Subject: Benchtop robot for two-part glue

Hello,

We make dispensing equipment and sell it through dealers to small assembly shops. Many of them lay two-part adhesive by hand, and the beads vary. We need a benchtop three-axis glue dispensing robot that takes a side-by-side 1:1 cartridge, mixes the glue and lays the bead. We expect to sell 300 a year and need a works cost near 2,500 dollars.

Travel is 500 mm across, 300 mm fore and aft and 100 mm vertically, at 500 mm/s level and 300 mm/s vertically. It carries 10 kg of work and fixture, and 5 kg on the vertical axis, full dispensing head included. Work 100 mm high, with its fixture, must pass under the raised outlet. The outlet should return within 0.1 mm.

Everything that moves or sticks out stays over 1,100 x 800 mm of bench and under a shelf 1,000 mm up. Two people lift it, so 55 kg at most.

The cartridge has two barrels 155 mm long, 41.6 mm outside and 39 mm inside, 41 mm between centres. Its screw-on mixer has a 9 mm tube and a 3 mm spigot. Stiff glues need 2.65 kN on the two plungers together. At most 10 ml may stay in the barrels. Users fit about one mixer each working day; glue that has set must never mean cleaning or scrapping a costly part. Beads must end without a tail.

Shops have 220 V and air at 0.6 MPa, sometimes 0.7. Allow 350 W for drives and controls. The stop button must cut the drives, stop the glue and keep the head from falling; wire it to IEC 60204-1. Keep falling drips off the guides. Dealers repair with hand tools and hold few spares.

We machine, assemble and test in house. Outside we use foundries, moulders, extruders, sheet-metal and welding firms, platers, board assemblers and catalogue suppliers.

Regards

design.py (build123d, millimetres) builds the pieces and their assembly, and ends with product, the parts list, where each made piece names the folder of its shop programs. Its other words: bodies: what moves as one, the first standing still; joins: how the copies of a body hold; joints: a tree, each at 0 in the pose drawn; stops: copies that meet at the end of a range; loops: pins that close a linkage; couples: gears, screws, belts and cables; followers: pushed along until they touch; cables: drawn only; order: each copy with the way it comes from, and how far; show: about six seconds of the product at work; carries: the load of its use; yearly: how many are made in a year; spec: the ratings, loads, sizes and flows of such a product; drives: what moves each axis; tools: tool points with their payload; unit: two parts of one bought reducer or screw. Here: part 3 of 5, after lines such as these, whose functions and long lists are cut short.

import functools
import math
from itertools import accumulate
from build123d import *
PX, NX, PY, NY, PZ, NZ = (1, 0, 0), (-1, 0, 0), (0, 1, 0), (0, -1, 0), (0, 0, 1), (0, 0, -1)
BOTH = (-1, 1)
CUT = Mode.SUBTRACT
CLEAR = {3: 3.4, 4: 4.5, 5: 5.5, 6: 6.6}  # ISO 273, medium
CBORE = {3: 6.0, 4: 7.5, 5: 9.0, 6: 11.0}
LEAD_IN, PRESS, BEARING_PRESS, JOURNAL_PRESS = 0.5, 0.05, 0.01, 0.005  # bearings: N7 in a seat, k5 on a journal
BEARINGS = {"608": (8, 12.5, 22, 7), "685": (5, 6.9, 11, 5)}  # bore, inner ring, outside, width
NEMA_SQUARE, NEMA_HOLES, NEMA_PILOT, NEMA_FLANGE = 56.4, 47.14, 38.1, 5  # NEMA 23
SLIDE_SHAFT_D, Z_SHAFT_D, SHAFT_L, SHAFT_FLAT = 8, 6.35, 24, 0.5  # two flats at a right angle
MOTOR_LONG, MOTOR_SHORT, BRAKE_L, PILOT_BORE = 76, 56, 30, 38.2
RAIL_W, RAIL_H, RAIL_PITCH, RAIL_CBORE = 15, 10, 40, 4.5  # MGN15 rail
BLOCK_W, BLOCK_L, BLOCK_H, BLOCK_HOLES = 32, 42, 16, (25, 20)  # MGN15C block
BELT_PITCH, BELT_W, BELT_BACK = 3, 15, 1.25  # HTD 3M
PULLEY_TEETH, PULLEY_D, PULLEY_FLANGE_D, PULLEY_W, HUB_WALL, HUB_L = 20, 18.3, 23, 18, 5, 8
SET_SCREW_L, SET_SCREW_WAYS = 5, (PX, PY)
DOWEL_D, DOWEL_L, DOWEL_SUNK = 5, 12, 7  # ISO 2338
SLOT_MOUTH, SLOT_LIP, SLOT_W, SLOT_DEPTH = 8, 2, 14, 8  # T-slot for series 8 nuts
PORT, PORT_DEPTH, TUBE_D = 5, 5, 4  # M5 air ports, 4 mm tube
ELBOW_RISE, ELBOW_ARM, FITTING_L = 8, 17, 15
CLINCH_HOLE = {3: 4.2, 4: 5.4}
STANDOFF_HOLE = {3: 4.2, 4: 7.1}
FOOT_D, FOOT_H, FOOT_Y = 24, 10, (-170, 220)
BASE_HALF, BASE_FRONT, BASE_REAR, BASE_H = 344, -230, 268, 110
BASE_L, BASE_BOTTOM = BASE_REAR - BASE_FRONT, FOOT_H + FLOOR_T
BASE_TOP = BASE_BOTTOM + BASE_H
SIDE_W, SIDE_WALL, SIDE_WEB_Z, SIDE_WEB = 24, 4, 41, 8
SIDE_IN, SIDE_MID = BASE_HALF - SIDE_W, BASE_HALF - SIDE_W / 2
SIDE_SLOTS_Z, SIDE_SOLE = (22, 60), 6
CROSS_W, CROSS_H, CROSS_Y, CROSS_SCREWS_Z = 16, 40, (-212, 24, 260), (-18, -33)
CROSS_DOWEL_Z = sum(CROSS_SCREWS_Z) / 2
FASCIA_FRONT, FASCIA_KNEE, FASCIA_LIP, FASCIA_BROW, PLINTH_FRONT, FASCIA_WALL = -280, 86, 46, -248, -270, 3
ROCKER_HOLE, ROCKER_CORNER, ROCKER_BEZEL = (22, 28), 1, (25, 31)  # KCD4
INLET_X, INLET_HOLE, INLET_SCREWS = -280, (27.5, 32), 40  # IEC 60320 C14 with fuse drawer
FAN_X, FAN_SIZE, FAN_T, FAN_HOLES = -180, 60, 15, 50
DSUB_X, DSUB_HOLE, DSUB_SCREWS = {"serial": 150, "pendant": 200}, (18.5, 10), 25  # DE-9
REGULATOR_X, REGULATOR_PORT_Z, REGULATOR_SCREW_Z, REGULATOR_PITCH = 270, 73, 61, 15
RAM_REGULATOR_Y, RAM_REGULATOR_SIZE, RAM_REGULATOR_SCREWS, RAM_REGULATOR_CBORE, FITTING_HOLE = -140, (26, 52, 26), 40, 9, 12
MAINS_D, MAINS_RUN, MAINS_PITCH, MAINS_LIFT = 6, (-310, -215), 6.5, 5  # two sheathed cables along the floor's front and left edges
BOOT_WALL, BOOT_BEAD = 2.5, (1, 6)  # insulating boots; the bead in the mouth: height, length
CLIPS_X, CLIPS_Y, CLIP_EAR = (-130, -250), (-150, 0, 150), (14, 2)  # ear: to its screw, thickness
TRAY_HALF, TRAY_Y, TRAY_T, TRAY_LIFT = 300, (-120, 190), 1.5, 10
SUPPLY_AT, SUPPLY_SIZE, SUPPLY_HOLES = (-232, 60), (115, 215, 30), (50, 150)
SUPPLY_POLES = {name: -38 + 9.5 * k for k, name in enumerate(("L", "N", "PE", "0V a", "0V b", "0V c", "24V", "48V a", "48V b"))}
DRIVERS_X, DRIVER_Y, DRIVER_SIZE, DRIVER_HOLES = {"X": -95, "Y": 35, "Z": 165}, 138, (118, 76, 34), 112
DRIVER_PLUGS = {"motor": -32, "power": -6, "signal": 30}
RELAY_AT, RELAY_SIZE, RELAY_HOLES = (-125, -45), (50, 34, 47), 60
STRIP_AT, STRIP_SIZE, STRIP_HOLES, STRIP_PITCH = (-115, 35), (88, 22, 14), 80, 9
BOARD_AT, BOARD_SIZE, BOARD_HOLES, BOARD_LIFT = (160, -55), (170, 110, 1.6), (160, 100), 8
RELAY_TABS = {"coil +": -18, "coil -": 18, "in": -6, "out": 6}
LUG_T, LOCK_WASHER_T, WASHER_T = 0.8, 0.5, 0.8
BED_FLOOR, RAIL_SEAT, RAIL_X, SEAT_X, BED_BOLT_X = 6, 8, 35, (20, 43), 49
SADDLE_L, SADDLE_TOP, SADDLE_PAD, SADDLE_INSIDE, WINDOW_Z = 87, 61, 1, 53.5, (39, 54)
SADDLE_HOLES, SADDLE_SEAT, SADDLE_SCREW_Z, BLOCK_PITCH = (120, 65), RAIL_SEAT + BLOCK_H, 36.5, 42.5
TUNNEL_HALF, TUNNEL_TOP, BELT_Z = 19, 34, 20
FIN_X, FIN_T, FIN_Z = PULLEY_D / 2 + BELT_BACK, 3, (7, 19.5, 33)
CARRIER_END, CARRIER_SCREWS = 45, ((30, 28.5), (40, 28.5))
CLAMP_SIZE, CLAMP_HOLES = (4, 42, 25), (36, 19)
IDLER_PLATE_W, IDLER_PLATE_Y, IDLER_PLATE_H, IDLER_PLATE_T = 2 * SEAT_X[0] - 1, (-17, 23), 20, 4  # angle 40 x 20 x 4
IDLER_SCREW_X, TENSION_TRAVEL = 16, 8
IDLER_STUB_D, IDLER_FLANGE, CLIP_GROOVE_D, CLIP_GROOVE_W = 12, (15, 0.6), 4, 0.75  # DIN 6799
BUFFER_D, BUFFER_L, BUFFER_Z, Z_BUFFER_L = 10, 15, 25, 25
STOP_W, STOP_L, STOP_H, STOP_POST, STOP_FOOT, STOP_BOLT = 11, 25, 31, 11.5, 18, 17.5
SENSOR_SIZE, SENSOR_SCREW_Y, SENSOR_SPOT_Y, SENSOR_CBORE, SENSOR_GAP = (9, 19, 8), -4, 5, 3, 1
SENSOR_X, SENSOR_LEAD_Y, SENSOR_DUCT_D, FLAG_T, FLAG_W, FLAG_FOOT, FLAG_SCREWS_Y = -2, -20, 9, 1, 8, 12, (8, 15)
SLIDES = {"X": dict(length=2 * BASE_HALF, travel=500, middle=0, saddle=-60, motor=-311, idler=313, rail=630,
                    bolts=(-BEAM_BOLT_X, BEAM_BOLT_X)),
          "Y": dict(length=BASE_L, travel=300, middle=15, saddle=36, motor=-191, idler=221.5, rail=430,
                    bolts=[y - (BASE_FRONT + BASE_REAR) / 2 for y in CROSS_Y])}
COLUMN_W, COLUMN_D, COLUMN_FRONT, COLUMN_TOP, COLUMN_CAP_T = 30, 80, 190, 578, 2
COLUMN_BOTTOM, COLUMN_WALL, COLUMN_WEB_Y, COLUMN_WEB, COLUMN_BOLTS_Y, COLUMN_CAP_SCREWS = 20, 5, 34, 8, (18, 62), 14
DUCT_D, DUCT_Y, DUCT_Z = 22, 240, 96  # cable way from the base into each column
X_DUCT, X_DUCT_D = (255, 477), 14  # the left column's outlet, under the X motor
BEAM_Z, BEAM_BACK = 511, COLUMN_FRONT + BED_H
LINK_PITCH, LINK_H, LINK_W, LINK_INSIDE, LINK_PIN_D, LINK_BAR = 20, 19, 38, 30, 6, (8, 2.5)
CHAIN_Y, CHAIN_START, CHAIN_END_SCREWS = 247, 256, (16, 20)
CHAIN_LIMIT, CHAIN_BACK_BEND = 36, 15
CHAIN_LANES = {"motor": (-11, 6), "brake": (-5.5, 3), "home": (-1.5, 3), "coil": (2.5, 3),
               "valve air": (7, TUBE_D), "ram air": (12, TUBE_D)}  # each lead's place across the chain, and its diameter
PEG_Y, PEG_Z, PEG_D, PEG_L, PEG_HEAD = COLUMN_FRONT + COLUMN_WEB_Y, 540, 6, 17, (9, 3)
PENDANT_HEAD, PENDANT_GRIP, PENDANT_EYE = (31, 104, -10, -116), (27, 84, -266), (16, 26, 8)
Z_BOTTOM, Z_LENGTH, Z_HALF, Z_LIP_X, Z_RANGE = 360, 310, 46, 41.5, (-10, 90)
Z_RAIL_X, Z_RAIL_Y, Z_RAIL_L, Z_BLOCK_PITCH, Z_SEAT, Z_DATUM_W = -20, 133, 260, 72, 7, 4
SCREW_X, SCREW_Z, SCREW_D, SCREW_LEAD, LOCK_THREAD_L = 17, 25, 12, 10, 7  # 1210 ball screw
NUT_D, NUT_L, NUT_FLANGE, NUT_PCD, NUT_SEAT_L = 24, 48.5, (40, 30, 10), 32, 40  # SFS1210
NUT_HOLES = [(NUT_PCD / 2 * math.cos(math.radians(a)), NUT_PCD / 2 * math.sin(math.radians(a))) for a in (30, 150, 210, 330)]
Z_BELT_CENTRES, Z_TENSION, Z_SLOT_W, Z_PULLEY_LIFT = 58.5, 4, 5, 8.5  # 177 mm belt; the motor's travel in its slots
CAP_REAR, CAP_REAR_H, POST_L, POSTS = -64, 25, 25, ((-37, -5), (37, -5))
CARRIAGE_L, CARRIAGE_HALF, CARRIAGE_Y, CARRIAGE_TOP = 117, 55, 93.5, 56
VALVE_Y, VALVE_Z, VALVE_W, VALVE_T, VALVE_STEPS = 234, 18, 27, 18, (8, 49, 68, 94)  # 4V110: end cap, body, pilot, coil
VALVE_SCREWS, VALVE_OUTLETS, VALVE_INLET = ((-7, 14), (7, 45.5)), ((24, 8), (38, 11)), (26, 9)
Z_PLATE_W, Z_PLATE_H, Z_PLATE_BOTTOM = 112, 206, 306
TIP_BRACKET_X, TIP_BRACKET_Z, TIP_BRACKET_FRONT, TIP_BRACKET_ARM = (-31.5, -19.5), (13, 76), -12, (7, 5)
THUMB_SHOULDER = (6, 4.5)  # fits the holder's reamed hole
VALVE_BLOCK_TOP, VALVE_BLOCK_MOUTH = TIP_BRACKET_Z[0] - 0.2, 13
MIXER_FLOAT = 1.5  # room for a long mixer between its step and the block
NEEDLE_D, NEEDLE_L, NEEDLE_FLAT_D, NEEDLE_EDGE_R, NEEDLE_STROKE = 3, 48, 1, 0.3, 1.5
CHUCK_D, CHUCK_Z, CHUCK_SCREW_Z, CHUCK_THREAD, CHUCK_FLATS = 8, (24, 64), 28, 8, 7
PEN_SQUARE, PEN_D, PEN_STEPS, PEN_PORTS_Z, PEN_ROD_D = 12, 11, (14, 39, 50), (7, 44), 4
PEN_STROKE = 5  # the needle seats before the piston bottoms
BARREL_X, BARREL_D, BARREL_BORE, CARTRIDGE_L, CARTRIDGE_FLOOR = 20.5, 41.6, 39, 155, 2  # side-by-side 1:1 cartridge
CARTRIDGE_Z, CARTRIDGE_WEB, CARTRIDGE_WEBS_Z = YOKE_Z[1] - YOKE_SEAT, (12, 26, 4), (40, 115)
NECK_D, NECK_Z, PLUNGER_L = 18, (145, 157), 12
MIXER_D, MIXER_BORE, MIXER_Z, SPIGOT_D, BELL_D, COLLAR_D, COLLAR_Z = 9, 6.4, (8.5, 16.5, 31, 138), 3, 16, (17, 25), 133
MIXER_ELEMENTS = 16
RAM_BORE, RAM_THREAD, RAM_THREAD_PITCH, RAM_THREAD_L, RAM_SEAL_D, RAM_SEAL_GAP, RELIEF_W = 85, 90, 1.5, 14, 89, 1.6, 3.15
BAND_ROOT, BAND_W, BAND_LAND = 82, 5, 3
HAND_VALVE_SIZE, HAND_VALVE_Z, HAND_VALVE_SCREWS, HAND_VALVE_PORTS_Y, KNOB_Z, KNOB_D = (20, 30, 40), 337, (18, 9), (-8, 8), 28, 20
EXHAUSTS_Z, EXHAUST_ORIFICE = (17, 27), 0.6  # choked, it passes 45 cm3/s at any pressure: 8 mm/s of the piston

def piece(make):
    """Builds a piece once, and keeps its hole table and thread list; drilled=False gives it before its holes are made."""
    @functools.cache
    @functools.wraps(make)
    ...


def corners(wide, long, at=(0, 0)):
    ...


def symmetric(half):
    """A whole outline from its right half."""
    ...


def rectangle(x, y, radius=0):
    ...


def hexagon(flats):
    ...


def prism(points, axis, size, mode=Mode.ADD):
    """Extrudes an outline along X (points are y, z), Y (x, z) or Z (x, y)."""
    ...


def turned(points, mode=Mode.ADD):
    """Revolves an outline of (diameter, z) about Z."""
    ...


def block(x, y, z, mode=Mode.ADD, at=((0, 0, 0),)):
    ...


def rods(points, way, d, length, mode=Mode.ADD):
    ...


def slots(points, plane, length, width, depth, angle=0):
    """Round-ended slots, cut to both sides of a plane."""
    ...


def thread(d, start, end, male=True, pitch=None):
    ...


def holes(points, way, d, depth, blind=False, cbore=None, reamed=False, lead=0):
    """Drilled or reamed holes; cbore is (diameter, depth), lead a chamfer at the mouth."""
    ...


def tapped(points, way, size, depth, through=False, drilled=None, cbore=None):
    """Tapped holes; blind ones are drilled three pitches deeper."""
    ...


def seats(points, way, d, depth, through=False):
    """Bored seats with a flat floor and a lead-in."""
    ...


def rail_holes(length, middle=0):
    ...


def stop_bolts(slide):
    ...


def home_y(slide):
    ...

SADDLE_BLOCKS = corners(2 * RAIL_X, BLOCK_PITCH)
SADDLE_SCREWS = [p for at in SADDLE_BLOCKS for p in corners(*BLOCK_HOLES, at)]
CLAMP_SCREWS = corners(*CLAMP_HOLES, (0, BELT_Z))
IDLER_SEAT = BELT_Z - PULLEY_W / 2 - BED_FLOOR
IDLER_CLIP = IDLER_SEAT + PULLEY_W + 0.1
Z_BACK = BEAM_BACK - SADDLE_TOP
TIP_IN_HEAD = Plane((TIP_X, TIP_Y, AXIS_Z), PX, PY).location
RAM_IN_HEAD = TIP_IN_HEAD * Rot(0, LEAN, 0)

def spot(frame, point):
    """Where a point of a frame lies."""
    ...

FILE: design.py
# ---------------------------------------------------------------- Bought units

def stepper(length, shaft, flange_tapped=False):  # NEMA 23
    half, waist = NEMA_SQUARE / 2, NEMA_HOLES / 2 - 4.5
    with BuildPart() as motor:
        prism(rectangle(NEMA_SQUARE, NEMA_SQUARE, 4), "Z", (-NEMA_FLANGE, 0))
        prism(symmetric([(waist, -half, 1), (waist, -waist, 4), (half, -waist, 1), (half, waist, 1), (waist, waist, 4), (waist, half, 1)]),
              "Z", (-length, -NEMA_FLANGE))
        rods([(0, 0, 0)], PZ, NEMA_PILOT, 1.6)
        block(16, (half, half + 6), (2 - length, 12 - length))  # keyed socket
        if flange_tapped:
            tapped(corners(NEMA_HOLES, NEMA_HOLES), NZ, 4, NEMA_FLANGE, through=True)
        else:
            holes(corners(NEMA_HOLES, NEMA_HOLES), NZ, 5, NEMA_FLANGE)
        turned([(0, 2), (shaft + 0.1, 2), (shaft + 0.1, -9.9), (30.4, -9.9), (30.4, 9.9 - length), (0, 9.9 - length)], CUT)
    return motor.part


def shaft_flats(d, z):
    """A flat under each of a pulley's two set screws."""
    block((d / 2 - SHAFT_FLAT, d), d, z, CUT)
    block(d, (d / 2 - SHAFT_FLAT, d), z, CUT)


def stepper_rotor(length, shaft):
    with BuildPart() as rotor:
        turned([(0, SHAFT_L), (shaft - 1, SHAFT_L), (shaft, SHAFT_L - LEAD_IN), (shaft, -10), (30, -10), (30, 10 - length), (0, 10 - length)])
        shaft_flats(shaft, (4, SHAFT_L))
    return rotor.part


@piece
def make_slide_motor():
    return stepper(MOTOR_LONG, SLIDE_SHAFT_D)


@piece
def make_slide_rotor():
    return stepper_rotor(MOTOR_LONG, SLIDE_SHAFT_D)


@piece
def make_z_motor():
    return stepper(MOTOR_SHORT, Z_SHAFT_D, flange_tapped=True)


@piece
def make_z_rotor():
    return stepper_rotor(MOTOR_SHORT, Z_SHAFT_D)


@piece
def make_z_brake():
    with BuildPart() as brake:
        turned([(0, 0), (52, 0), (52, -BRAKE_L, 3), (0, -BRAKE_L)])
        block(10, (20, 31), (-14, -6))
    return brake.part


def toothed_rim(z):
    """Twenty HTD 3M teeth between two flanges, from z up."""
    rods([(0, 0, z)], PZ, PULLEY_D, PULLEY_W)
    rods([p.position + (0, 0, z) for p in PolarLocations(PULLEY_D / 2 - 0.3, PULLEY_TEETH)], PZ, 1.9, PULLEY_W, CUT)
    rods([(0, 0, z), (0, 0, z + PULLEY_W - 1)], PZ, PULLEY_FLANGE_D, 1)


def hub_pulley(bore):
    hub = bore + 2 * HUB_WALL
    with BuildPart() as pulley:
        toothed_rim(HUB_L)
        rods([(0, 0, 0)], PZ, hub, HUB_L)
        seats([(0, 0, 0)], PZ, bore + 0.02, HUB_L + PULLEY_W)
        for way in map(Vector, SET_SCREW_WAYS):
            tapped([way * hub / 2 + (0, 0, HUB_L / 2)], -way, 4, HUB_WALL + 1, through=True)
    return pulley.part


@piece
def make_pulley():
    return hub_pulley(SLIDE_SHAFT_D)


@piece
def make_z_pulley():
    return hub_pulley(Z_SHAFT_D)


@piece
def make_idler():
    *_, outside, width = BEARINGS["685"]
    with BuildPart() as idler:
        toothed_rim(0)
        holes([(0, 0, 0)], PZ, outside - 1.2, PULLEY_W)
        for z, way in ((0, PZ), (PULLEY_W, NZ)):
            seats([(0, 0, z)], way, outside - BEARING_PRESS, width)
    return idler.part


def timing_belt(centres):  # the teeth that lie in the pulleys and the clamp are left off
    with BuildPart() as belt:
        with BuildSketch():
            with Locations((0, centres / 2)):
                SlotCenterToCenter(centres, PULLEY_D + 2 * BELT_BACK, rotation=90)
                SlotCenterToCenter(centres, PULLEY_D, rotation=90, mode=CUT)
        extrude(amount=BELT_W / 2, both=True)
    return belt.part


@piece
def make_x_belt():
    return timing_belt(SLIDES["X"]["idler"] - SLIDES["X"]["motor"])


@piece
def make_y_belt():
    return timing_belt(SLIDES["Y"]["idler"] - SLIDES["Y"]["motor"])


@piece
def make_z_belt():
    return timing_belt(Z_BELT_CENTRES)


@piece
def make_belt_clamp():
    thick, length, high = CLAMP_SIZE
    with BuildPart() as clamp:
        block((-thick, 0), length, high)
        rods([(-0.3, k * BELT_PITCH, -high / 2) for k in range(-5, 6)], PZ, 1.9, high, CUT)
        tapped([(0, y, z) for y, z in corners(*CLAMP_HOLES)], NX, 3, thick, through=True)
    return clamp.part


def rail_section(play=0):
    half = RAIL_W / 2 + play
    return symmetric([(half, 0), (half, 5.5 + play), (half - 1.2, 6.7 + play), (half - 1.2, 7.3 - play), (half, 8.5 - play), (half, RAIL_H + play)])


def rail(length):  # MGN15
    with BuildPart() as bar:
        prism(rail_section(), "Y", length)
        holes([(0, y, RAIL_H) for y in rail_holes(length)], NZ, 3.5, RAIL_H, cbore=(CBORE[3], RAIL_CBORE))
    return bar.part


@piece
def make_x_rail():
    return rail(SLIDES["X"]["rail"])


@piece
def make_y_rail():
    return rail(SLIDES["Y"]["rail"])


@piece
def make_z_rail():
    return rail(Z_RAIL_L)


@piece
def make_guide_block():  # MGN15C
    with BuildPart() as runner:
        block(BLOCK_W, 27, (4, BLOCK_H))
        block(BLOCK_W - 1, BLOCK_L, (4, BLOCK_H - 0.5))  # ball returns and wipers
        prism(rail_section(0.03), "Y", BLOCK_L, CUT)
        tapped([(x, y, BLOCK_H) for x, y in corners(*BLOCK_HOLES)], NZ, 3, 4, drilled=4.5)
    return runner.part


@piece
def make_ball_screw():  # the ball track is left off
    """z = 0 is the shoulder on the lower bearing."""
    journal, *_, width = BEARINGS["608"]
    shoulder, lock, top = Z_LENGTH - 2 * width, Z_LENGTH + LOCK_THREAD_L, Z_LENGTH + Z_PULLEY_LIFT + HUB_L + PULLEY_W - 2
    with BuildPart() as screw:
        turned([(0, -width - 1), (journal - 1, -width - 1), (journal + JOURNAL_PRESS, -width - LEAD_IN), (journal + JOURNAL_PRESS, 0), (SCREW_D, 0),
                (SCREW_D, shoulder), (journal, shoulder), (journal, lock), (Z_SHAFT_D, lock), (Z_SHAFT_D, top - LEAD_IN), (Z_SHAFT_D - 1, top), (0, top)])
        shaft_flats(Z_SHAFT_D, (lock + 1, top))
        thread(journal, (0, 0, Z_LENGTH), (0, 0, lock))
    return screw.part


@piece
def make_ball_nut():
    flange_d, flats, flange_t = NUT_FLANGE
    body = NUT_L - flange_t
    with BuildPart() as nut:
        turned([(SCREW_D + 0.1, -flange_t), (flange_d, -flange_t), (flange_d, 0), (NUT_D - 0.04, 0), (NUT_D - 0.04, body - LEAD_IN), (NUT_D - 1, body),
                (SCREW_D + 0.1, body)])
        block(flange_d, flats, 2 * NUT_L, Mode.INTERSECT)
        holes(NUT_HOLES, NZ, CLEAR[4], flange_t)
    return nut.part


def ring(bore, outside, width):
    with BuildPart() as part:
        turned(rectangle((bore, outside), (0, width)))
    return part.part


def inner_ring(name):
    bore, inner, _, width = BEARINGS[name]
    return ring(bore, inner, width)


def outer_ring(name):
    _, inner, outside, width = BEARINGS[name]
    with BuildPart() as part:
        turned(rectangle((inner + 0.1, outside), (0, width)))
        rods([(0, 0, 0), (0, 0, width - 0.3)], PZ, 0.85 * outside, 0.3, CUT)
    return part.part


@piece
def make_bearing_608_inner():
    return inner_ring("608")


@piece
def make_bearing_608_outer():
    return outer_ring("608")


@piece
def make_bearing_685_inner():
    return inner_ring("685")


@piece
def make_bearing_685_outer():
    return outer_ring("685")


@piece
def make_idler_spacer():
    bore, inner, _, width = BEARINGS["685"]
    return ring(bore + 0.1, inner, PULLEY_W - 2 * width)


def rubber_stud(d, high, size, length):
    with BuildPart() as part:
        turned([(0, high), (d, high, 1), (d, 0), (size, 0), (size, -length), (0, -length)])
        thread(size, (0, 0, 0), (0, 0, -length))
    return part.part


@piece
def make_buffer():
    return rubber_stud(BUFFER_D, BUFFER_L, 4, 6)


@piece
def make_z_buffer():
    return rubber_stud(BUFFER_D, Z_BUFFER_L, 4, 6)


@piece
def make_foot():
    return rubber_stud(FOOT_D, FOOT_H, 6, 8)


@piece
def make_home_sensor():
    wide, length, high = SENSOR_SIZE
    with BuildPart() as sensor:
        prism(rectangle(wide, length, 1), "Z", (0, high))
        holes([(0, SENSOR_SCREW_Y, high)], NZ, 3.2, high, cbore=(CBORE[3], SENSOR_CBORE))
    return sensor.part


def link_cheeks(eyes, pins):
    """Side plates of a drag chain link: outer cheeks with eyes at x = 0, inner cheeks with pins one pitch on."""
    inside, outside, middle, disc = LINK_INSIDE / 2, LINK_W / 2, LINK_PITCH / 2, LINK_PITCH - 1.2
    split, edge = (inside + outside) / 2, LINK_H / 2 * math.tan(math.radians(CHAIN_LIMIT / 2)) + 0.1
    for s in BOTH:
        prism([(0, 0), (edge, -LINK_H / 2), (LINK_PITCH - edge, -LINK_H / 2), (LINK_PITCH, 0), (LINK_PITCH - edge, LINK_H / 2), (edge, LINK_H / 2)],
              "Y", (s * inside, s * outside))
        if eyes:
            rods([(0, s * inside, 0)], (0, s, 0), disc + 0.4, split - inside + 0.1, CUT)
            rods([(0, s * outside, 0)], (0, -s, 0), disc, outside - split - 0.1)
            rods([(0, s * inside, 0)], (0, s, 0), LINK_PIN_D + 0.2, outside - inside, CUT)
        if pins:
            rods([(2 * middle, s * outside, 0)], (0, -s, 0), disc + 0.4, outside - split + 0.1, CUT)
            rods([(2 * middle, s * inside, 0)], (0, s, 0), disc, split - inside - 0.1)
            rods([(2 * middle, s * inside, 0)], (0, s, 0), LINK_PIN_D, outside - inside - 0.4)


@piece
def make_chain_link():
    with BuildPart() as link:
        link_cheeks(True, True)
        block(LINK_BAR[0], LINK_INSIDE - 0.4, LINK_BAR[1], at=[(LINK_PITCH / 2, 0, s * (LINK_H - LINK_BAR[1]) / 2) for s in BOTH])
        block(LINK_BAR[0], LINK_INSIDE + 1, 1.5, at=[(LINK_PITCH / 2, 0, s * (LINK_H - 1.5) / 2) for s in BOTH])
    return link.part


def chain_end(eyes):
    screws_x = CHAIN_END_SCREWS[0] if eyes else LINK_PITCH - CHAIN_END_SCREWS[0]
    with BuildPart() as end:
        link_cheeks(eyes, not eyes)
        block(11, LINK_W, LINK_BAR[1], at=[(screws_x, 0, s * (LINK_H - LINK_BAR[1]) / 2) for s in BOTH])
        holes([(screws_x, s * CHAIN_END_SCREWS[1] / 2, LINK_H / 2) for s in BOTH], NZ, CLEAR[3], LINK_H, cbore=(CBORE[3], LINK_H / 2))
    return end.part


@piece
def make_chain_fixed_end():
    return chain_end(False)


@piece
def make_chain_moving_end():
    return chain_end(True)


@piece
def make_strain_relief():  # each lead is pushed in through a slit
    with BuildPart() as comb:
        block((LINK_PITCH / 2 + 0.5, LINK_PITCH - 3), LINK_INSIDE + 0.4, LINK_H - 2 * LINK_BAR[1] + 0.4)
        rods([(CHAIN_END_SCREWS[0], s * CHAIN_END_SCREWS[1] / 2, -LINK_H / 2) for s in BOTH], PZ, CBORE[3], LINK_BAR[1] + 2, CUT)
        for lane, d in CHAIN_LANES.values():
            rods([(0, lane, 0)], PX, d, LINK_PITCH, CUT)
    return comb.part


@piece
def make_solenoid_valve():
    with BuildPart() as body:
        block(VALVE_W, VALVE_STEPS[:2], (0, VALVE_T))
        holes(VALVE_SCREWS, PZ, 3.2, VALVE_T)
        tapped([(-VALVE_W / 2, y, z) for y, z in VALVE_OUTLETS], PX, PORT, PORT_DEPTH)
        tapped([(VALVE_W / 2, VALVE_INLET[0] + y, VALVE_INLET[1]) for y in (-14, 0, 14)], NX, PORT, PORT_DEPTH)  # exhaust, supply, exhaust
    return body.part


@piece
def make_valve_coil():
    with BuildPart() as coil:
        prism(rectangle(VALVE_W - 4, (0.5, VALVE_T), 1), "Y", (VALVE_STEPS[1], VALVE_STEPS[2] - 1))
        rods([(0, VALVE_STEPS[1], 11.5)], PY, 12, VALVE_STEPS[3] - VALVE_STEPS[1])
        prism(rectangle(VALVE_W - 5, (4, VALVE_T + 1), 2), "Y", (VALVE_STEPS[2], VALVE_STEPS[3] - 2))
    return coil.part


@piece
def make_valve_end_cap():
    with BuildPart() as cap:
        prism(rectangle(VALVE_W - 2, (0.5, VALVE_T - 0.5), 2), "Y", (0, VALVE_STEPS[0]))
        rods([(s * 9, 0, VALVE_T / 2 + s * 5) for s in BOTH], NY, 4.5, 2)  # screw heads
    return cap.part


@piece
def make_valve_override():
    """The button that shifts the valve by hand."""
    with BuildPart() as button:
        rods([(2 - VALVE_W / 2, VALVE_STEPS[2] - 5, VALVE_T / 2)], NX, 4, 1.5)
    return button.part


def fitting_stem():
    rods([(0, 0, 0)], NZ, PORT, 3.5)
    thread(PORT, (0, 0, 0), (0, 0, -3.5))
    prism(hexagon(8), "Z", (0, 3))


@piece
def make_straight_fitting():
    with BuildPart() as fitting:
        fitting_stem()
        turned([(0, 3), (9, 3), (9, FITTING_L - 3), (7, FITTING_L - 3), (7, FITTING_L - 1.5), (11, FITTING_L - 1.5), (11, FITTING_L), (0, FITTING_L)])
        holes([(0, 0, FITTING_L)], NZ, 2.5, FITTING_L + 3.5, cbore=(TUBE_D + 0.1, 10))
    return fitting.part


@piece
def make_port_plug():
    with BuildPart() as plug:
        fitting_stem()
    return plug.part


def elbow():
    with BuildPart() as fitting:
        fitting_stem()
        turned([(0, 3), (8, 3), (8, ELBOW_RISE + 4, 2), (0, ELBOW_RISE + 4)])
        for start, d, length in ((0, 7, ELBOW_ARM), (3, 9.5, ELBOW_ARM - 6), (ELBOW_ARM - 1.5, 9.5, 1.5)):
            rods([(start, 0, ELBOW_RISE)], PX, d, length)
        holes([(0, 0, -3.5)], PZ, 2.5, ELBOW_RISE + 5)
        holes([(ELBOW_ARM, 0, ELBOW_RISE)], NX, 2.2, ELBOW_ARM, cbore=(TUBE_D + 0.1, 10))
    return fitting.part


@piece
def make_black_elbow():
    return elbow()


@piece
def make_grey_elbow():
    return elbow()


@piece
def make_throttle_elbow():
    """A needle meters the air that leaves the port; a check valve lets it back freely."""
    top = ELBOW_RISE + 4
    with BuildPart() as fitting:
        add(elbow())
        prism(hexagon(7), "Z", (top, top + 2))
        turned([(0, top), (3, top), (3, top + 6), (6, top + 6), (6, top + 10), (0, top + 10)])
    return fitting.part


@piece
def make_exhaust_throttle():
    with BuildPart() as throttle:
        fitting_stem()
        turned([(0, 3), (7, 3), (6, 10, 1), (0, 10)])
        holes([(0, 0, -3.5)], PZ, EXHAUST_ORIFICE, 13.5, cbore=(2.5, 12))
    return throttle.part


@piece
def make_pen_cylinder():
    """z = 0 is the face that its nose is screwed against."""
    front, rear, top = PEN_STEPS
    nose = TIP_BRACKET_ARM[1]
    with BuildPart() as body:
        rods([(0, 0, 0)], PZ, PEN_D, top)
        for z in ((0, front), (rear, top)):
            prism(rectangle((-PEN_SQUARE / 2 - 1, PEN_SQUARE / 2), PEN_SQUARE, 1.5), "Z", z)
        rods([(0, 0, 0)], NZ, 8, nose)
        thread(8, (0, 0, 0), (0, 0, -nose))
        rods([(0, 0, -nose)], PZ, PEN_ROD_D + 0.06, nose + 20, CUT)
        rods([(0, 0, 20)], PZ, 10, 6 + PEN_STROKE, CUT)
        tapped([(-PEN_SQUARE / 2 - 1, 0, z) for z in PEN_PORTS_Z], PX, PORT, 4.5, through=True)
    return body.part


@piece
def make_pen_rod():
    shoulder, piston = CHUCK_Z[1] - TIP_BRACKET_Z[1], 20 + PEN_STROKE
    with BuildPart() as rod:
        turned([(0, shoulder - CHUCK_THREAD), (PEN_ROD_D, shoulder - CHUCK_THREAD), (PEN_ROD_D, piston), (9.94, piston), (9.94, piston + 6), (0, piston + 6)])
        thread(PEN_ROD_D, (0, 0, shoulder + 4.5), (0, 0, shoulder - CHUCK_THREAD))
    return rod.part


@piece
def make_thumb_screw():
    fit, length = THUMB_SHOULDER[0] - 0.03, THUMB_SHOULDER[1]
    with BuildPart() as screw:
        turned([(0, -12), (5, -12), (5, -length), (fit, LEAD_IN - length), (fit, 0), (13, 0), (13, 9), (22, 9, 1), (22, 18, 2), (0, 19)])
        rods([p.position + (0, 0, 8) for p in PolarLocations(12, 12)], PZ, 4, 12, CUT)
        thread(5, (0, 0, -length), (0, 0, -12))
    return screw.part


@piece
def make_hand_valve():
    wide, deep, high = HAND_VALVE_SIZE
    with BuildPart() as body:
        prism(rectangle((0, wide), deep, 2), "Z", (0, high))
        holes([(0, s * HAND_VALVE_SCREWS[0] / 2, HAND_VALVE_SCREWS[1]) for s in BOTH], PX, 3.2, wide)
        tapped([(wide / 2, y, high) for y in HAND_VALVE_PORTS_Y], NZ, PORT, PORT_DEPTH)
        tapped([(wide / 2 + 3, 0, 0)], PZ, PORT, PORT_DEPTH)
        tapped([(wide / 2, deep / 2, z) for z in EXHAUSTS_Z], NY, PORT, PORT_DEPTH)
        rods([(wide / 2 + 2, -deep / 2, KNOB_Z)], PY, 6, 4, CUT)
    return body.part


@piece
def make_hand_valve_knob():
    with BuildPart() as knob:
        turned([(0, -4), (6, -4), (6, 3), (KNOB_D, 5, 2), (KNOB_D, 17, 6), (0, 17)])
    return knob.part


@piece
def make_cartridge():
    """z = 0 is the shoulder that stands in the yoke."""
    mouth, neck = (z - CARTRIDGE_Z for z in NECK_Z)
    with BuildPart() as cartridge:
        rods([(s * BARREL_X, 0, 0) for s in BOTH], PZ, BARREL_D, CARTRIDGE_L)
        block(*CARTRIDGE_WEB, at=[(0, 0, z) for z in CARTRIDGE_WEBS_Z])
        turned([(0, mouth), (NECK_D, mouth), (NECK_D, neck), (22, neck + 1), (30, 0), (30, CARTRIDGE_FLOOR), (0, CARTRIDGE_FLOOR)])
        rods([(s * BARREL_X, 0, CARTRIDGE_FLOOR) for s in BOTH], PZ, BARREL_BORE, CARTRIDGE_L, CUT)
        rods([(s * 3.8, 0, mouth) for s in BOTH], PZ, 5, CARTRIDGE_FLOOR - mouth, CUT)
        thread(NECK_D, (0, 0, neck), (0, 0, mouth), pitch=2)
    return cartridge.part


@piece
def make_cartridge_plunger():
    with BuildPart() as plunger:
        turned([(0, -PLUNGER_L), (BARREL_BORE - 0.06, -PLUNGER_L), (BARREL_BORE - 0.06, 0), (0, 0)])
    return plunger.part


@piece
def make_mixer():
    (end, nose, taper, bell), step = MIXER_Z, VALVE_BLOCK_MOUTH + MIXER_FLOAT
    with BuildPart() as mixer:
        turned([(2, end), (SPIGOT_D - 0.5, end), (SPIGOT_D, end + LEAD_IN), (SPIGOT_D, step), (5, step), (5, nose), (6, nose), (MIXER_D, taper), (MIXER_D, bell),
                (BELL_D, bell + 3), (BELL_D, NECK_Z[0]), (BELL_D - 3, NECK_Z[0]), (BELL_D - 3, bell + 4),
                (MIXER_BORE, bell + 1), (MIXER_BORE, taper), (2, nose + 1)])
    return mixer.part


@piece
def make_mixer_elements():
    with BuildPart() as stack:
        for k, size in enumerate(((MIXER_BORE - 0.1, 0.8), (0.8, MIXER_BORE - 0.1))):
            block(*size, (0, MIXER_BORE + 0.2), at=[(0, 0, n * MIXER_BORE) for n in range(k, MIXER_ELEMENTS, 2)])
    return stack.part


@piece
def make_mixer_collar():
    bell, top = MIXER_Z[3], NECK_Z[1] - 1
    with BuildPart() as collar:
        turned([(MIXER_D + 0.7, COLLAR_Z), (COLLAR_D[0], COLLAR_Z), (COLLAR_D[1] - 3, COLLAR_Z + 5), (COLLAR_D[1], top), (NECK_D, top), (NECK_D, bell + 3),
                (BELL_D, bell + 3), (MIXER_D + 0.7, bell + 0.3)])
        rods([p.position + (0, 0, COLLAR_Z + 6) for p in PolarLocations(COLLAR_D[1] / 2 - 1, 6)], PZ, 3, top - COLLAR_Z - 6)
        thread(NECK_D, (0, 0, top), (0, 0, bell + 3), False, 2)
    return collar.part


@piece
def make_wear_band():
    with BuildPart() as band:
        turned(rectangle((BAND_ROOT, RAM_BORE - 0.06), (0, BAND_W - 0.1)))
        block((0, RAM_BORE), 3, (0, BAND_W), CUT)
    return band.part


def o_ring(bore, cord):
    with BuildPart() as seal:
        Torus((bore + cord) / 2, cord / 2)
    return seal.part


@piece
def make_piston_seal():
    return o_ring(80, 3)


@piece
def make_barrel_seal():
    return o_ring(85, 2)


@piece
def make_rod_seal():
    return o_ring(8, 2)


@piece
def make_needle_seal():
    return o_ring(NEEDLE_D, 1.5)


@piece
def make_pendant():
    """Teach pendant; the origin is the middle of the peg that it hangs on, at the column's face."""
    (head_t, head_w, top, chin), (grip_t, grip_w, bottom), (eye_t, eye_w, eye_top) = PENDANT_HEAD, PENDANT_GRIP, PENDANT_EYE
    eye_d = PEG_HEAD[0] + 1
    with BuildPart() as pendant:
        prism(symmetric([(grip_w / 2, bottom, 8), (grip_w / 2, chin - 12, 6), (head_w / 2, chin, 6), (head_w / 2, top, 6)]), "X", (0, head_t))
        prism([(0, bottom, 3), (grip_t - 3, bottom, 2), (grip_t, bottom + 10), (grip_t, chin - 10), (head_t - 2, chin), (head_t - 2, chin + 24),
               (head_t, chin + 26), (head_t, top, 3), (0, top)], "Y", head_w, Mode.INTERSECT)
        prism(rectangle(eye_w, (top - 6, eye_top), 5), "X", (0, eye_t))
        holes([(0, 0, (PEG_D - eye_d) / 2)], PX, eye_d, eye_t)
        block((5, grip_t - 3), 2, 2, CUT, [(0, s * grip_w / 2, z) for s in BOTH for z in range(bottom + 12, chin - 16, 5)])
        block((5, head_t - 3), 1.2, 1.2, CUT, [(0, s * head_w / 2, z) for s in BOTH for z in range(chin + 28, top - 7, 4)])
        block((head_t - 1, head_t), head_w - 26, (chin + 36, top - 12), CUT)  # display
        block((grip_t, grip_t + 1), 11, 12, at=[(0, 15 * i, bottom + 24 + 17 * k) for i in range(-2, 3) for k in range(7)])  # keys
        rods([(head_t - 2, y, chin + 10) for y in (-36, 0, 36)], PX, 10, 3)
        rods([(6, -26, bottom)], NZ, 10, 18)
        rods([(6, -26, bottom)], NZ, 8, 27)
    return pendant.part


@piece
def make_ferrite():
    with BuildPart() as bead:
        turned([(5, -15), (11, -15, 2), (11, 15, 2), (5, 15)])
    return bead.part


def switch_body():
    """A 16 mm panel switch; z = 0 is the panel's face."""
    with BuildPart() as body:
        turned([(0, -30), (14, -30), (14, -14), (16, -14), (16, 0), (18.5, 0), (18.5, 6, 1), (15, 6), (15, 1), (0, 1)])
        block(0.5, 2.8, (-36, -30), at=[(s * 3, 0, 0) for s in BOTH])
        thread(16, (0, 0, 0), (0, 0, -14), pitch=1)
    return body.part


@piece
def make_push_button():
    return switch_body()


@piece
def make_stop_switch():
    return switch_body()


def button_lens():
    with BuildPart() as lens:
        turned([(0, 1), (15, 1), (15, 10, 1.5), (0, 10.5)])
    return lens.part


@piece
def make_green_lens():
    return button_lens()


@piece
def make_red_lens():
    return button_lens()


@piece
def make_stop_mushroom():
    with BuildPart() as head:
        turned([(0, 1), (15, 1), (15, 11), (23.5, 11, 1), (23.5, 19, 3), (0, 20.5)])
    return head.part


@piece
def make_button_nut():
    with BuildPart() as nut:
        prism(hexagon(19), "Z", (0, 4))
        rods([(0, 0, 0)], PZ, 16, 4, CUT)
        thread(16, (0, 0, 0), (0, 0, 4), False, 1)
    return nut.part

@piece
def make_mains_switch():
    """KCD4 rocker; a barbed arm at each end snaps behind the fascia."""
    wide, length = (size - 0.2 for size in ROCKER_HOLE)
    with BuildPart() as body:
        prism(rectangle(*ROCKER_BEZEL, 1), "Z", (0, 2.5))
        prism(rectangle(wide, length, 1.8), "Z", (-20, 0))
        for s in BOTH:
            edge = s * length / 2
            block(10, (edge, edge - s * 2.5), (-16, 0), CUT)
            prism([(edge - s, -16), (edge, -16), (edge, -8), (edge + s * 0.7, -FASCIA_WALL), (edge - s, -FASCIA_WALL)], "X", 8)
        block(17, 22, (-2, 2.5), CUT)
        block(6.3, 0.8, (-28, -20), at=corners(11, 12))
    return body.part


@piece
def make_mains_rocker():
    with BuildPart() as rocker:
        prism([(-11, -2), (11, -2), (11, 3.5), (0, 4), (-11, 7.5, 0.5)], "X", 17)
    return rocker.part


@piece
def make_power_supply():
    wide, length, high = SUPPLY_SIZE
    with BuildPart() as supply:
        block(wide, length, (0, high))
        block(wide - 4, (-length / 2, 16 - length / 2), (14, high), CUT)
        block(1, (-length / 2, 16 - length / 2), (14, 22), at=[(x + s * 4.75, 0, 0) for x in SUPPLY_POLES.values() for s in BOTH])
        block((SUPPLY_POLES["L"] - 5, SUPPLY_POLES["N"] + 5), (-length / 2, 16 - length / 2), (22, 23))  # cover of the mains poles
        block(6, (-length / 2, 4 - length / 2), (14, 22), CUT, [((SUPPLY_POLES["L"] + SUPPLY_POLES["N"]) / 2, 0, 0)])
        block(50, 3, (high - 1, high), CUT, [(0, y, 0) for y in range(30, 85, 6)])
        tapped(corners(*SUPPLY_HOLES), PZ, 4, 6)
    return supply.part


@piece
def make_stepper_driver():
    length, wide, high = DRIVER_SIZE
    with BuildPart() as driver:
        block(length, wide, (0, 4))
        prism(rectangle(length - 14, wide, 2), "Z", (4, high))
        block(length - 24, 2, (high - 1, high), CUT, [(0, y, 0) for y in range(0, 31, 5)])
        for (name, x), size in zip(DRIVER_PLUGS.items(), (22, 12, 26)):
            block(size, (-wide / 2 - 10, -wide / 2), (10, 22), at=[(x, 0, 0)])
        slots([(s * length / 2, 0) for s in BOTH], Plane.XY, length - DRIVER_HOLES + CLEAR[4], CLEAR[4], 4)
    return driver.part


@piece
def make_power_relay():
    length, wide, high = RELAY_SIZE
    with BuildPart() as relay:
        prism(rectangle(RELAY_HOLES + 8, 14, 3), "Z", (0, 4))
        prism(rectangle(length, wide, 2), "Z", (0, high - 11))
        block(6.3, 0.8, (high - 11, high), at=[(x, 0, 0) for x in RELAY_TABS.values()])
        holes([(s * RELAY_HOLES / 2, 0) for s in BOTH], PZ, CLEAR[3], 4)
    return relay.part


@piece
def make_terminal_strip():
    length, wide, high = STRIP_SIZE
    with BuildPart() as strip:
        block(length, wide, (0, 4))
        block(8 * STRIP_PITCH + 1, wide, (0, high + 5))
        block(STRIP_PITCH - 1, wide, (high, high + 5), CUT, [((k - 3.5) * STRIP_PITCH, 0, 0) for k in range(8)])
        for first, last in ((0, 3), (5, 7)):  # jumper bars: 0 V, and 24 V switched
            block(((first - 3.5) * STRIP_PITCH, (last - 3.5) * STRIP_PITCH), 4, (high, high + 1))
        holes([(s * STRIP_HOLES / 2, 0) for s in BOTH], PZ, CLEAR[3], 4)
    return strip.part


@piece
def make_mains_inlet():  # IEC 60320 C14
    with BuildPart() as inlet:
        prism(rectangle(INLET_SCREWS + 8, INLET_HOLE[1] + 3, 4), "Z", (0, 4))
        block(INLET_HOLE[0] - 0.4, INLET_HOLE[1] - 0.4, (-20, 0))
        prism(symmetric([(12, -3), (12, 8), (7, 13)]), "Z", (-13, 4), CUT)
        block(22, (-14, -6), (3, 4), CUT)  # fuse drawer
        block(2, 4, (-28, 0), at=[(-7, 3, 0), (0, 7, 0), (7, 3, 0)])
        holes([(s * INLET_SCREWS / 2, 0) for s in BOTH], PZ, CLEAR[3], 4)
    return inlet.part


@piece
def make_fan():
    with BuildPart() as fan:
        prism(rectangle(FAN_SIZE, FAN_SIZE, 4), "Z", (0, FAN_T))
        turned(rectangle((26, FAN_SIZE - 3), (0, FAN_T)), CUT)
        block(FAN_SIZE - 1, 3, (FAN_T - 2, FAN_T))
        with Locations((0, 0, 6.5)), PolarLocations(19.5, 7):
            Box(15, 12, 1, rotation=(40, 0, 0))
        holes(corners(FAN_HOLES, FAN_HOLES), PZ, 4.3, FAN_T)
    return fan.part


def dsub_shell(grip=0):
    return symmetric([(7.2 - grip, grip - 4, 2), (8.6 - grip, 4 - grip, 2)])


@piece
def make_dsub_socket():  # DE-9
    with BuildPart() as socket:
        prism(rectangle(31, 12.5, 1), "Z", (-5, 0))
        prism(dsub_shell(), "Z", (-10, 7))
        tapped([(s * DSUB_SCREWS / 2, 0) for s in BOTH], NZ, 3, 5, through=True)
    return socket.part


@piece
def make_pendant_plug():  # DE-9
    with BuildPart() as plug:
        prism(symmetric([(15.5, 4), (15.5, 18, 3), (6, 38, 2)]), "Y", 15)
        prism(dsub_shell(0.025), "Z", (0, 7), CUT)
    return plug.part


@piece
def make_filter_regulator():
    """y = 0 lies on the rear panel, z = 0 at its two outlets."""
    drop = REGULATOR_SCREW_Z - REGULATOR_PORT_Z
    with BuildPart() as unit:
        prism(rectangle(30, (0, 30), 2), "Z", (drop - 6, 8))
        rods([(0, 15, 8)], PZ, 22, 28)  # knob
        rods([(0, 15, drop - 6)], NZ, 25, 40)  # bowl
        rods([(0, 30, -4)], PY, 26, 12)  # gauge
        tapped([(s * REGULATOR_PITCH / 2, 0, 0) for s in BOTH], PY, PORT, PORT_DEPTH)
        tapped([(-15, 15, 0)], PX, PORT, PORT_DEPTH)
        tapped([(s * REGULATOR_PITCH / 2, 0, drop) for s in BOTH], PY, 4, 8)
    return unit.part


@piece
def make_ram_regulator():
    """x = 0 lies on the base's right side, which its two fittings pass through; the gauge faces the operator."""
    proud, length, high = RAM_REGULATOR_SIZE
    with BuildPart() as unit:
        prism(rectangle(length, high, 2), "X", (0, proud))
        rods([(proud / 2 + 1, 0, high / 2)], PZ, 20, 24)  # knob
        rods([(proud / 2 + 1, -length / 2, 0)], NY, 24, 12)  # gauge
        tapped([(0, s * REGULATOR_PITCH / 2, 0) for s in BOTH], PX, PORT, PORT_DEPTH)
        holes([(proud, s * RAM_REGULATOR_SCREWS / 2, 0) for s in BOTH], NX, CLEAR[4], proud, cbore=(CBORE[4], RAM_REGULATOR_CBORE))
    return unit.part


def boot(opening, mouth, end, leads):
    """A soft cup over the tabs of a mains part, whose back its bead is stretched onto; leads are (y, diameter)."""
    with BuildPart() as cup:
        prism(rectangle(*[size + 2 * BOOT_WALL for size in opening], 3), "Z", (end - BOOT_WALL, mouth))
        block(*opening, (end, mouth - BOOT_BEAD[1]), CUT)
        block(*[size - 2 * BOOT_BEAD[0] for size in opening], (end, mouth), CUT)
        for y, d in leads:
            rods([(0, y, end)], NZ, d, BOOT_WALL, CUT)
    return cup.part


@piece
def make_switch_boot():
    return boot(ROCKER_HOLE, -12, -36, [(s * 6, MAINS_D) for s in BOTH])


@piece
def make_inlet_boot():
    return boot(INLET_HOLE, -8, -40, [(-3, MAINS_D), (7, 2.5)])


@piece
def make_cable_clip():
    """Two cables snap into it from above."""
    ear, thick = CLIP_EAR
    with BuildPart() as clip:
        block(2 * MAINS_PITCH + 3, 10, (0, MAINS_LIFT + 2))
        prism(rectangle((0, ear + 5), 10, 2), "Z", (0, thick))
        rods([(s * MAINS_PITCH / 2, -5, MAINS_LIFT) for s in BOTH], PY, MAINS_D, 10, CUT)
        holes([(ear, 0, 0)], PZ, CLEAR[4], thick)
    return clip.part


def cable_bush(d, length, flange):
    with BuildPart() as bush:
        turned(rectangle((d - 2, d + 0.1), (0, length)))
        if flange:
            turned(rectangle((d - 2, d + 1.8), (-flange, 0)))
    return bush.part


@piece
def make_duct_grommet():
    return cable_bush(DUCT_D, SIDE_W + COLUMN_WALL, 1.5)


@piece
def make_column_grommet():
    return cable_bush(DUCT_D, COLUMN_WALL, 1.5)


@piece
def make_motor_grommet():
    return cable_bush(X_DUCT_D, COLUMN_WALL, 0)


@piece
def make_sensor_grommet():
    return cable_bush(SENSOR_DUCT_D, BED_FLOOR, 0)


@piece
def make_earth_lug():
    with BuildPart() as lug:
        prism(rectangle(8, (-4, 16), 3), "Z", (0, LUG_T))
        holes([(0, 0, 0)], PZ, 4.3, LUG_T)
    return lug.part


# ---------------------------------------------------------------- Fasteners

SCREW_KINDS = {"Cap screw": ("ISO4762", "blackened steel"), "Bright cap screw": ("ISO4762", "stainless steel"),
               "Button screw": ("ISO7380", "stainless steel"), "Black button screw": ("ISO7380", "blackened steel"),
               "Pan screw": ("ISO7045", "stainless steel")}
SCREW_HEADS = {"ISO4762": {3: (5.5, 3, 2.5), 4: (7, 4, 3), 5: (8.5, 5, 4), 6: (10, 6, 5)},  # diameter, height, key or cross recess
               "ISO7380": {3: (5.7, 1.65, 2), 4: (7.6, 2.2, 2.5), 5: (9.5, 2.75, 3), 6: (10.5, 3.3, 4)},
               "ISO7045": {5: (9.5, 3.7, 5)}}


@functools.cache
def make_screw(standard, size, length):
    head_d, head_h, key = SCREW_HEADS[standard][size]
    crown = {"ISO4762": [(head_d, head_h, 0.1 * size)], "ISO7045": [(head_d, head_h, 0.6 * head_h)],
             "ISO7380": [(head_d, 0.2 * head_h), (0.62 * head_d, head_h, 0.3 * size)]}[standard]
    with BuildPart() as screw:
        turned([(0, -length), (0.8 * size, -length), (size, 0.1 * size - length), (size, 0), (head_d, 0), *crown, (0, head_h)])
        if standard == "ISO7045":
            for axis in "XY":
                prism(symmetric([(key / 4, 0.3 * head_h), (key / 2, head_h)]), axis, key / 4, CUT)
        else:
            prism(hexagon(key), "Z", (0.45 * head_h, head_h), CUT)
    return screw.part


@piece
def make_set_screw():
    with BuildPart() as screw:
        turned([(0, -SET_SCREW_L), (2.5, -SET_SCREW_L), (4, 0.75 - SET_SCREW_L), (4, 0), (0, 0)])
        prism(hexagon(2), "Z", (-2, 0), CUT)
    return screw.part


@piece
def make_dowel():
    with BuildPart() as pin:
        rods([(0, 0, 0)], PZ, DOWEL_D, DOWEL_L)
        chamfer(pin.edges().filter_by(GeomType.CIRCLE), LEAD_IN)
    return pin.part


@piece
def make_washer():
    return ring(4.3, 9, WASHER_T)


def hex_nut(size, flats, high):
    with BuildPart() as nut:
        prism(hexagon(flats), "Z", (0, high))
        turned([(size, 0), (flats, 0), (1.2 * flats, 0.08 * flats), (1.2 * flats, high - 0.08 * flats), (flats, high), (size, high)], Mode.INTERSECT)
    return nut.part


@piece
def make_nut_m3():
    return hex_nut(3, 5.5, 2.4)


@piece
def make_rod_locknut():
    return hex_nut(4, 7, 2)


@piece
def make_nut_m4():
    return hex_nut(4, 7, 3.2)


@piece
def make_bearing_locknut():
    return hex_nut(8, 13, 4)


@piece
def make_slot_nut():
    with BuildPart() as nut:
        block(SLOT_W - 1.2, 18, (0, 5))
        tapped([(0, 0, 0)], PZ, 6, 5, through=True)
    return nut.part


@piece
def make_cap_post():
    with BuildPart() as post:
        prism(hexagon(7), "Z", (0, POST_L))
        rods([(0, 0, 0)], NZ, 4, 8)
        thread(4, (0, 0, 0), (0, 0, -8))
        tapped([(0, 0, POST_L)], NZ, 4, 9)
    return post.part


@piece
def make_idler_clip():
    with BuildPart() as clip:
        turned(rectangle((CLIP_GROOVE_D, 9), (0, 0.7)))
        block((0, 5), 3.3, (0, 0.7), CUT)
    return clip.part


@piece
def make_tray_standoff():
    return ring(4, STANDOFF_HOLE[4], TRAY_LIFT)


@piece
def make_board_standoff():
    return ring(3, STANDOFF_HOLE[3], BOARD_LIFT)


def clinch_nut(size, body, high):
    with BuildPart() as nut:
        turned([(size, -0.9), (CLINCH_HOLE[size], -0.9), (CLINCH_HOLE[size], 0), (body, 0), (body, high), (size, high)])
    return nut.part


@piece
def make_clinch_nut_m3():
    return clinch_nut(3, 6.3, 1.5)


@piece
def make_clinch_nut_m4():
    return clinch_nut(4, 7.9, 2)


@piece
def make_lock_washer():  # its teeth are left off
    return ring(4.3, 8, LOCK_WASHER_T)


@piece
def make_earth_stud():
    with BuildPart() as stud:
        rods([(0, 0, 0)], PZ, 4, 12)
    return stud.part


# ---------------------------------------------------------------- Places and order of assembly

WORLD = Location()
FRAMES = {"X": Plane((0, BEAM_BACK, BEAM_Z), NZ, NY).location, "Y": Pos(0, (BASE_FRONT + BASE_REAR) / 2, BASE_TOP)}
Z_FRAME = Plane((SLIDES["X"]["saddle"], Z_BACK, Z_BOTTOM), PX, NY).location
HEAD_FRAME = Z_FRAME * Pos(0, Z_PLATE_BOTTOM - Z_BOTTOM, CARRIAGE_TOP)
TIP_FRAME, RAM_FRAME = HEAD_FRAME * TIP_IN_HEAD, HEAD_FRAME * RAM_IN_HEAD
PLACES, BODIES, JOINS = {}, {"frame": []}, []


def at(point, z=PZ, x=None):
    """A place: the piece's origin, and where its z and x point."""
    return Plane(Vector(point), x_dir=x, z_dir=z).location


def heading(frame, way):
    return tuple(round(v, 6) for v in spot(frame, way) - frame.position)


def join(how, copies, other):
    JOINS.extend([copy, other, how] for copy in copies)


class Bench:
    """A sub-assembly: places copies in its own frame, and keeps the steps in which they come."""

    def __init__(self, name, frame, body):
        self.name, self.frame, self.body, self.steps = name, frame, body, []

    def place(self, name, where, body=None):
        PLACES.setdefault(name, []).append(self.frame * where)
        copy = f"{name}-{len(PLACES[name])}"
        BODIES.setdefault(body or self.body, []).append(copy)
        return copy

    def step(self, copies, side=None, travel=40, path=None, **how):
        if path:
            how["path"] = [heading(self.frame, move) for move in path]
        if side is not None:
            how.update({"from": heading(self.frame, side), "travel": travel})
        self.steps.append({"put": copies, **how})
        return copies

    def put(self, name, where=WORLD, side=None, travel=40, body=None, **how):
        return self.several(name, [where], side, travel, body, **how)[0]

    def several(self, name, places, side=None, travel=40, body=None, **how):
        return self.step([self.place(name, where, body) for where in places], side, travel, **how)

    def unit(self, parts, side=None, travel=40):
        """The parts of one bought unit, each as (name, place) or (name, place, body)."""
        return self.step([self.place(*part) for part in parts], side, travel)

    def screws(self, name, points, side, sunk=0, body=None):
        return self.several(name, [at(p, side) for p in points], side, int(name.rpartition("x")[2]) + sunk + 2, body)

    def clinch(self, size, points, side, sheet):
        join("press", self.several(f"Clinch nut M{size}", [at(p, side) for p in points], side, 4), sheet)

    def dowels(self, points, side, host):
        join("press", self.several("Dowel", [at(Vector(p) - Vector(side) * DOWEL_SUNK, side) for p in points], side, DOWEL_L), host)

    def bearing(self, name, where, inner, outer, side, travel=30):
        return self.unit([(f"Bearing {name} inner", where, inner), (f"Bearing {name} outer", where, outer)], side, travel)

    def mount(self, other, side=None, travel=60, **how):
        self.steps.append({"group": other.name, "steps": other.steps})
        self.step([f"@{other.name}"], side, travel, **how)


def solenoid_valve(bench, where, side, outlets, inlet_arm):
    """Gives its three fittings: the inlet, the outlet that is live at rest, and the one that is live while the coil is on."""
    bench.unit([(name, where) for name in ("Solenoid valve", "Valve coil", "Valve end cap", "Valve override")], side)
    bench.screws("Cap screw M3x25", [spot(where, (*p, VALVE_T)) for p in VALVE_SCREWS], side)
    fittings = [bench.put(name, where * at((-VALVE_W / 2, *p), NX, NY), heading(where, NX), 8) for name, p in zip(outlets, VALVE_OUTLETS)]
    inlet = bench.put("Black elbow", where * at((VALVE_W / 2, *VALVE_INLET), PX, inlet_arm), heading(where, PX), 8)
    return dict(zip(("inlet", "at rest", "coil on"), (inlet, *fittings)))


def earth(bench, where, screw=None):
    """A lug on a toothed washer, which bites through the coating, under a screw or nut of its own; gives the place of its crimp."""
    side = heading(where, PZ)
    for name, z in (("Lock washer", 0), ("Earth lug", LOCK_WASHER_T), (screw or "Nut M4", LOCK_WASHER_T + LUG_T)):
        bench.put(name, where * Pos(0, 0, z), side, 15)
    return spot(bench.frame * where, (0, 12, LOCK_WASHER_T + LUG_T))


def drive(bench, size, where, rotor):
    """A stepper motor; gives its stator and rotor."""
    parts = [(f"{size} motor", where), (f"{size} rotor", where, rotor)] + [("Z brake", where * Pos(0, 0, -MOTOR_SHORT))] * (size == "Z")
    return bench.unit(parts, heading(where, NZ))[:2]


def lock_pulley(bench, where, shaft, body):
    """Two set screws, each on a flat of the shaft."""
    for way in map(Vector, SET_SCREW_WAYS):
        bench.put("Set screw", where * at(way * (shaft / 2 - SHAFT_FLAT + SET_SCREW_L) + (0, 0, HUB_L / 2), way), heading(where, way), 7, body)


def belt_slide(module, bed, axis, moving):
    """Fits out the X beam or the Y bed; gives the copies that work together."""
    slide, frame, rotor, wheel = SLIDES[axis], FRAMES[axis], f"{axis} rotor", f"{axis} idler"
    module.several(f"{axis} rail", [Pos(s * RAIL_X, slide["middle"], RAIL_SEAT) for s in BOTH], PZ)
    module.screws("Cap screw M3x12", [(s * RAIL_X, y, RAIL_SEAT + RAIL_H - RAIL_CBORE) for s in BOTH for y in rail_holes(slide["rail"], slide["middle"])], PZ, 5)
    for end in BOTH:
        module.several("Guide block", [Pos(x, slide["saddle"] + y, RAIL_SEAT) for x, y in SADDLE_BLOCKS if y * end > 0], (0, end, 0), 450, moving)
    motor = Bench(f"{axis} motor", frame * Pos(0, slide["motor"]), "frame")
    stator, shaft = drive(motor, "Slide", WORLD, rotor)
    hub = Pos(0, 0, BELT_Z - PULLEY_W / 2 - HUB_L)
    driver = motor.put("Pulley", hub, PZ, 30, rotor)
    lock_pulley(motor, hub, SLIDE_SHAFT_D, rotor)
    module.mount(motor, NZ, 40)
    module.screws("Cap screw M4x12", [(x, y, -NEMA_FLANGE) for x, y in corners(NEMA_HOLES, NEMA_HOLES, (0, slide["motor"]))], NZ)

    tensioner = Bench(f"{axis} tensioner", frame * Pos(0, slide["idler"], BED_FLOOR), "frame")
    plate, pin = tensioner.put("Idler plate"), tensioner.put("Idler pin", side=PZ)
    idler = Bench(f"{axis} idler wheel", tensioner.frame * Pos(0, 0, IDLER_SEAT), wheel)
    follower = idler.put("Idler")
    for z, side in ((0, NZ), (PULLEY_W - BEARINGS["685"][3], PZ)):
        inner, outer = idler.bearing("685", Pos(0, 0, z), "frame", wheel, side)
        join("press", [outer], follower)
        if side == NZ:
            idler.put("Idler spacer", Pos(0, 0, BEARINGS["685"][3]), PZ, body="frame")
    join("press", [pin], plate)
    tensioner.mount(idler, PZ, 30)
    join("snap", [tensioner.put("Idler clip", Pos(0, 0, IDLER_CLIP), NX, 10)], pin)
    module.mount(tensioner, PZ, 40)
    module.screws("Cap screw M4x10", [(s * IDLER_SCREW_X, slide["idler"], BED_FLOOR + IDLER_PLATE_T) for s in BOTH], PZ)
    join("press", [module.put("Sensor grommet", Pos(SENSOR_X, home_y(slide) + SENSOR_LEAD_Y), PZ, 10)], bed)
    module.put("Home sensor", Pos(SENSOR_X, home_y(slide), BED_FLOOR), PZ)
    module.screws("Cap screw M3x10", [(SENSOR_X, home_y(slide) + SENSOR_SCREW_Y, BED_FLOOR + SENSOR_SIZE[2] - SENSOR_CBORE)], PZ, SENSOR_CBORE)

    # With the idler slid in, the open belt is laid round both wheels from above; the loose carrier is lifted to clamp its ends, and the saddle comes last
    grip = Bench(f"{axis} belt grip", frame * Pos(0, slide["saddle"]), moving)
    grip.put("Belt carrier")
    clamp = grip.put("Belt clamp", Pos(PULLEY_D / 2, 0, BELT_Z), NX)
    grip.screws("Cap screw M3x8", [(FIN_X + FIN_T, y, z) for y, z in CLAMP_SCREWS], PX)
    module.mount(grip, PZ, 40)
    belt = module.put(f"{axis} belt", Pos(0, slide["motor"], BELT_Z), in_place="wound")
    carriage = Bench(f"{axis} saddle", grip.frame, moving)
    saddle = carriage.put("Saddle")
    carriage.put("Home flag", Pos(SENSOR_X, 0, TUNNEL_TOP), NZ)
    carriage.screws("Button screw M3x6", [(SENSOR_X, y, TUNNEL_TOP - FLAG_T) for y in FLAG_SCREWS_Y], NZ)
    if axis == "X":
        carriage.dowels([(s * SADDLE_HOLES[0] / 2, 0, SADDLE_TOP) for s in BOTH], PZ, saddle)
    module.mount(carriage, PZ, 40)
    module.screws("Cap screw M3x16", [(x, slide["saddle"] + y, SADDLE_SCREW_Z) for x, y in SADDLE_SCREWS], PZ, SADDLE_TOP - SADDLE_SCREW_Z, moving)
    module.screws("Cap screw M4x10", [(x, slide["saddle"] + SADDLE_L / 2 + FIN_T, z) for x, z in CARRIER_SCREWS], PY, body=moving)
    return dict(motor=[stator, shaft], pulley=driver, idler=follower, saddle=saddle, clamp=clamp, belt=belt)


def pair(bench, screw, port, face):
    """Two screws that go into one end of a slide."""
    bench.screws(screw, [(s * port[0], face, port[1]) for s in BOTH], (0, math.copysign(1, face), 0), COLUMN_W)


def bolt_down(bench, axis, screw):
    """Bolts a bed down, with a stop at each end of the travel; gives the two buffers."""
    bolts, stops, buffers = SLIDES[axis]["bolts"], stop_bolts(SLIDES[axis]), []
    for y in bolts:
        bench.screws(screw, [(s * BED_BOLT_X, y, BED_FLOOR) for s in BOTH if s > 0 or y not in stops], PZ)
        if abs(y - SLIDES[axis]["saddle"]) < SADDLE_L / 2:  # the saddle is pushed along its rails, off these two
            bench.steps[-1]["aside"] = {copy: (0, SADDLE_L / 2, 0) for copy in BODIES["table"]}
    for end, y in zip(BOTH, stops):
        where = at((-BED_BOLT_X, y - end * STOP_BOLT, BED_FLOOR), PZ, (end, 0, 0))
        bench.put("Stop block", where, PZ)
        bench.screws(f"Cap screw M6x{30 if y in bolts else 25}", [(-BED_BOLT_X, y, BED_FLOOR + STOP_FOOT)], PZ)
        buffers.append(bench.put("Buffer", where * at((0, 0, BUFFER_Z), NY), (0, -end, 0), 10))
    return buffers


# The base frame
robot = Bench("robot", WORLD, "frame")
robot.put("Left side", Pos(-SIDE_IN, 0, BASE_BOTTOM))
for y, name in zip(CROSS_Y, ("front", "middle", "rear")):
    member = Bench(f"{name} cross member", Pos(0, y, BASE_TOP), "frame")
    bar = member.put("Cross member")
    for hand in BOTH:
        member.dowels([(hand * SIDE_IN, 0, CROSS_DOWEL_Z)], (hand, 0, 0), bar)
    if name != "middle":
        member.dowels([(RAIL_X, 0, 0)], PZ, bar)
    robot.mount(member, PX)
robot.put("Right side", Pos(SIDE_IN, 0, BASE_BOTTOM), PX)
for hand in BOTH:
    robot.screws("Cap screw M5x16", [(hand * (SIDE_IN + SIDE_WALL), y, BASE_TOP + z) for y in CROSS_Y for z in CROSS_SCREWS_Z], (hand, 0, 0), SIDE_W)
    for y in COLUMN_BOLTS_Y:
        robot.several("Slot nut", [at((hand * (BASE_HALF - SLOT_LIP), COLUMN_FRONT + y, BASE_BOTTOM + z), (-hand, 0, 0), PZ) for z in SIDE_SLOTS_Z], PY, COLUMN_D)
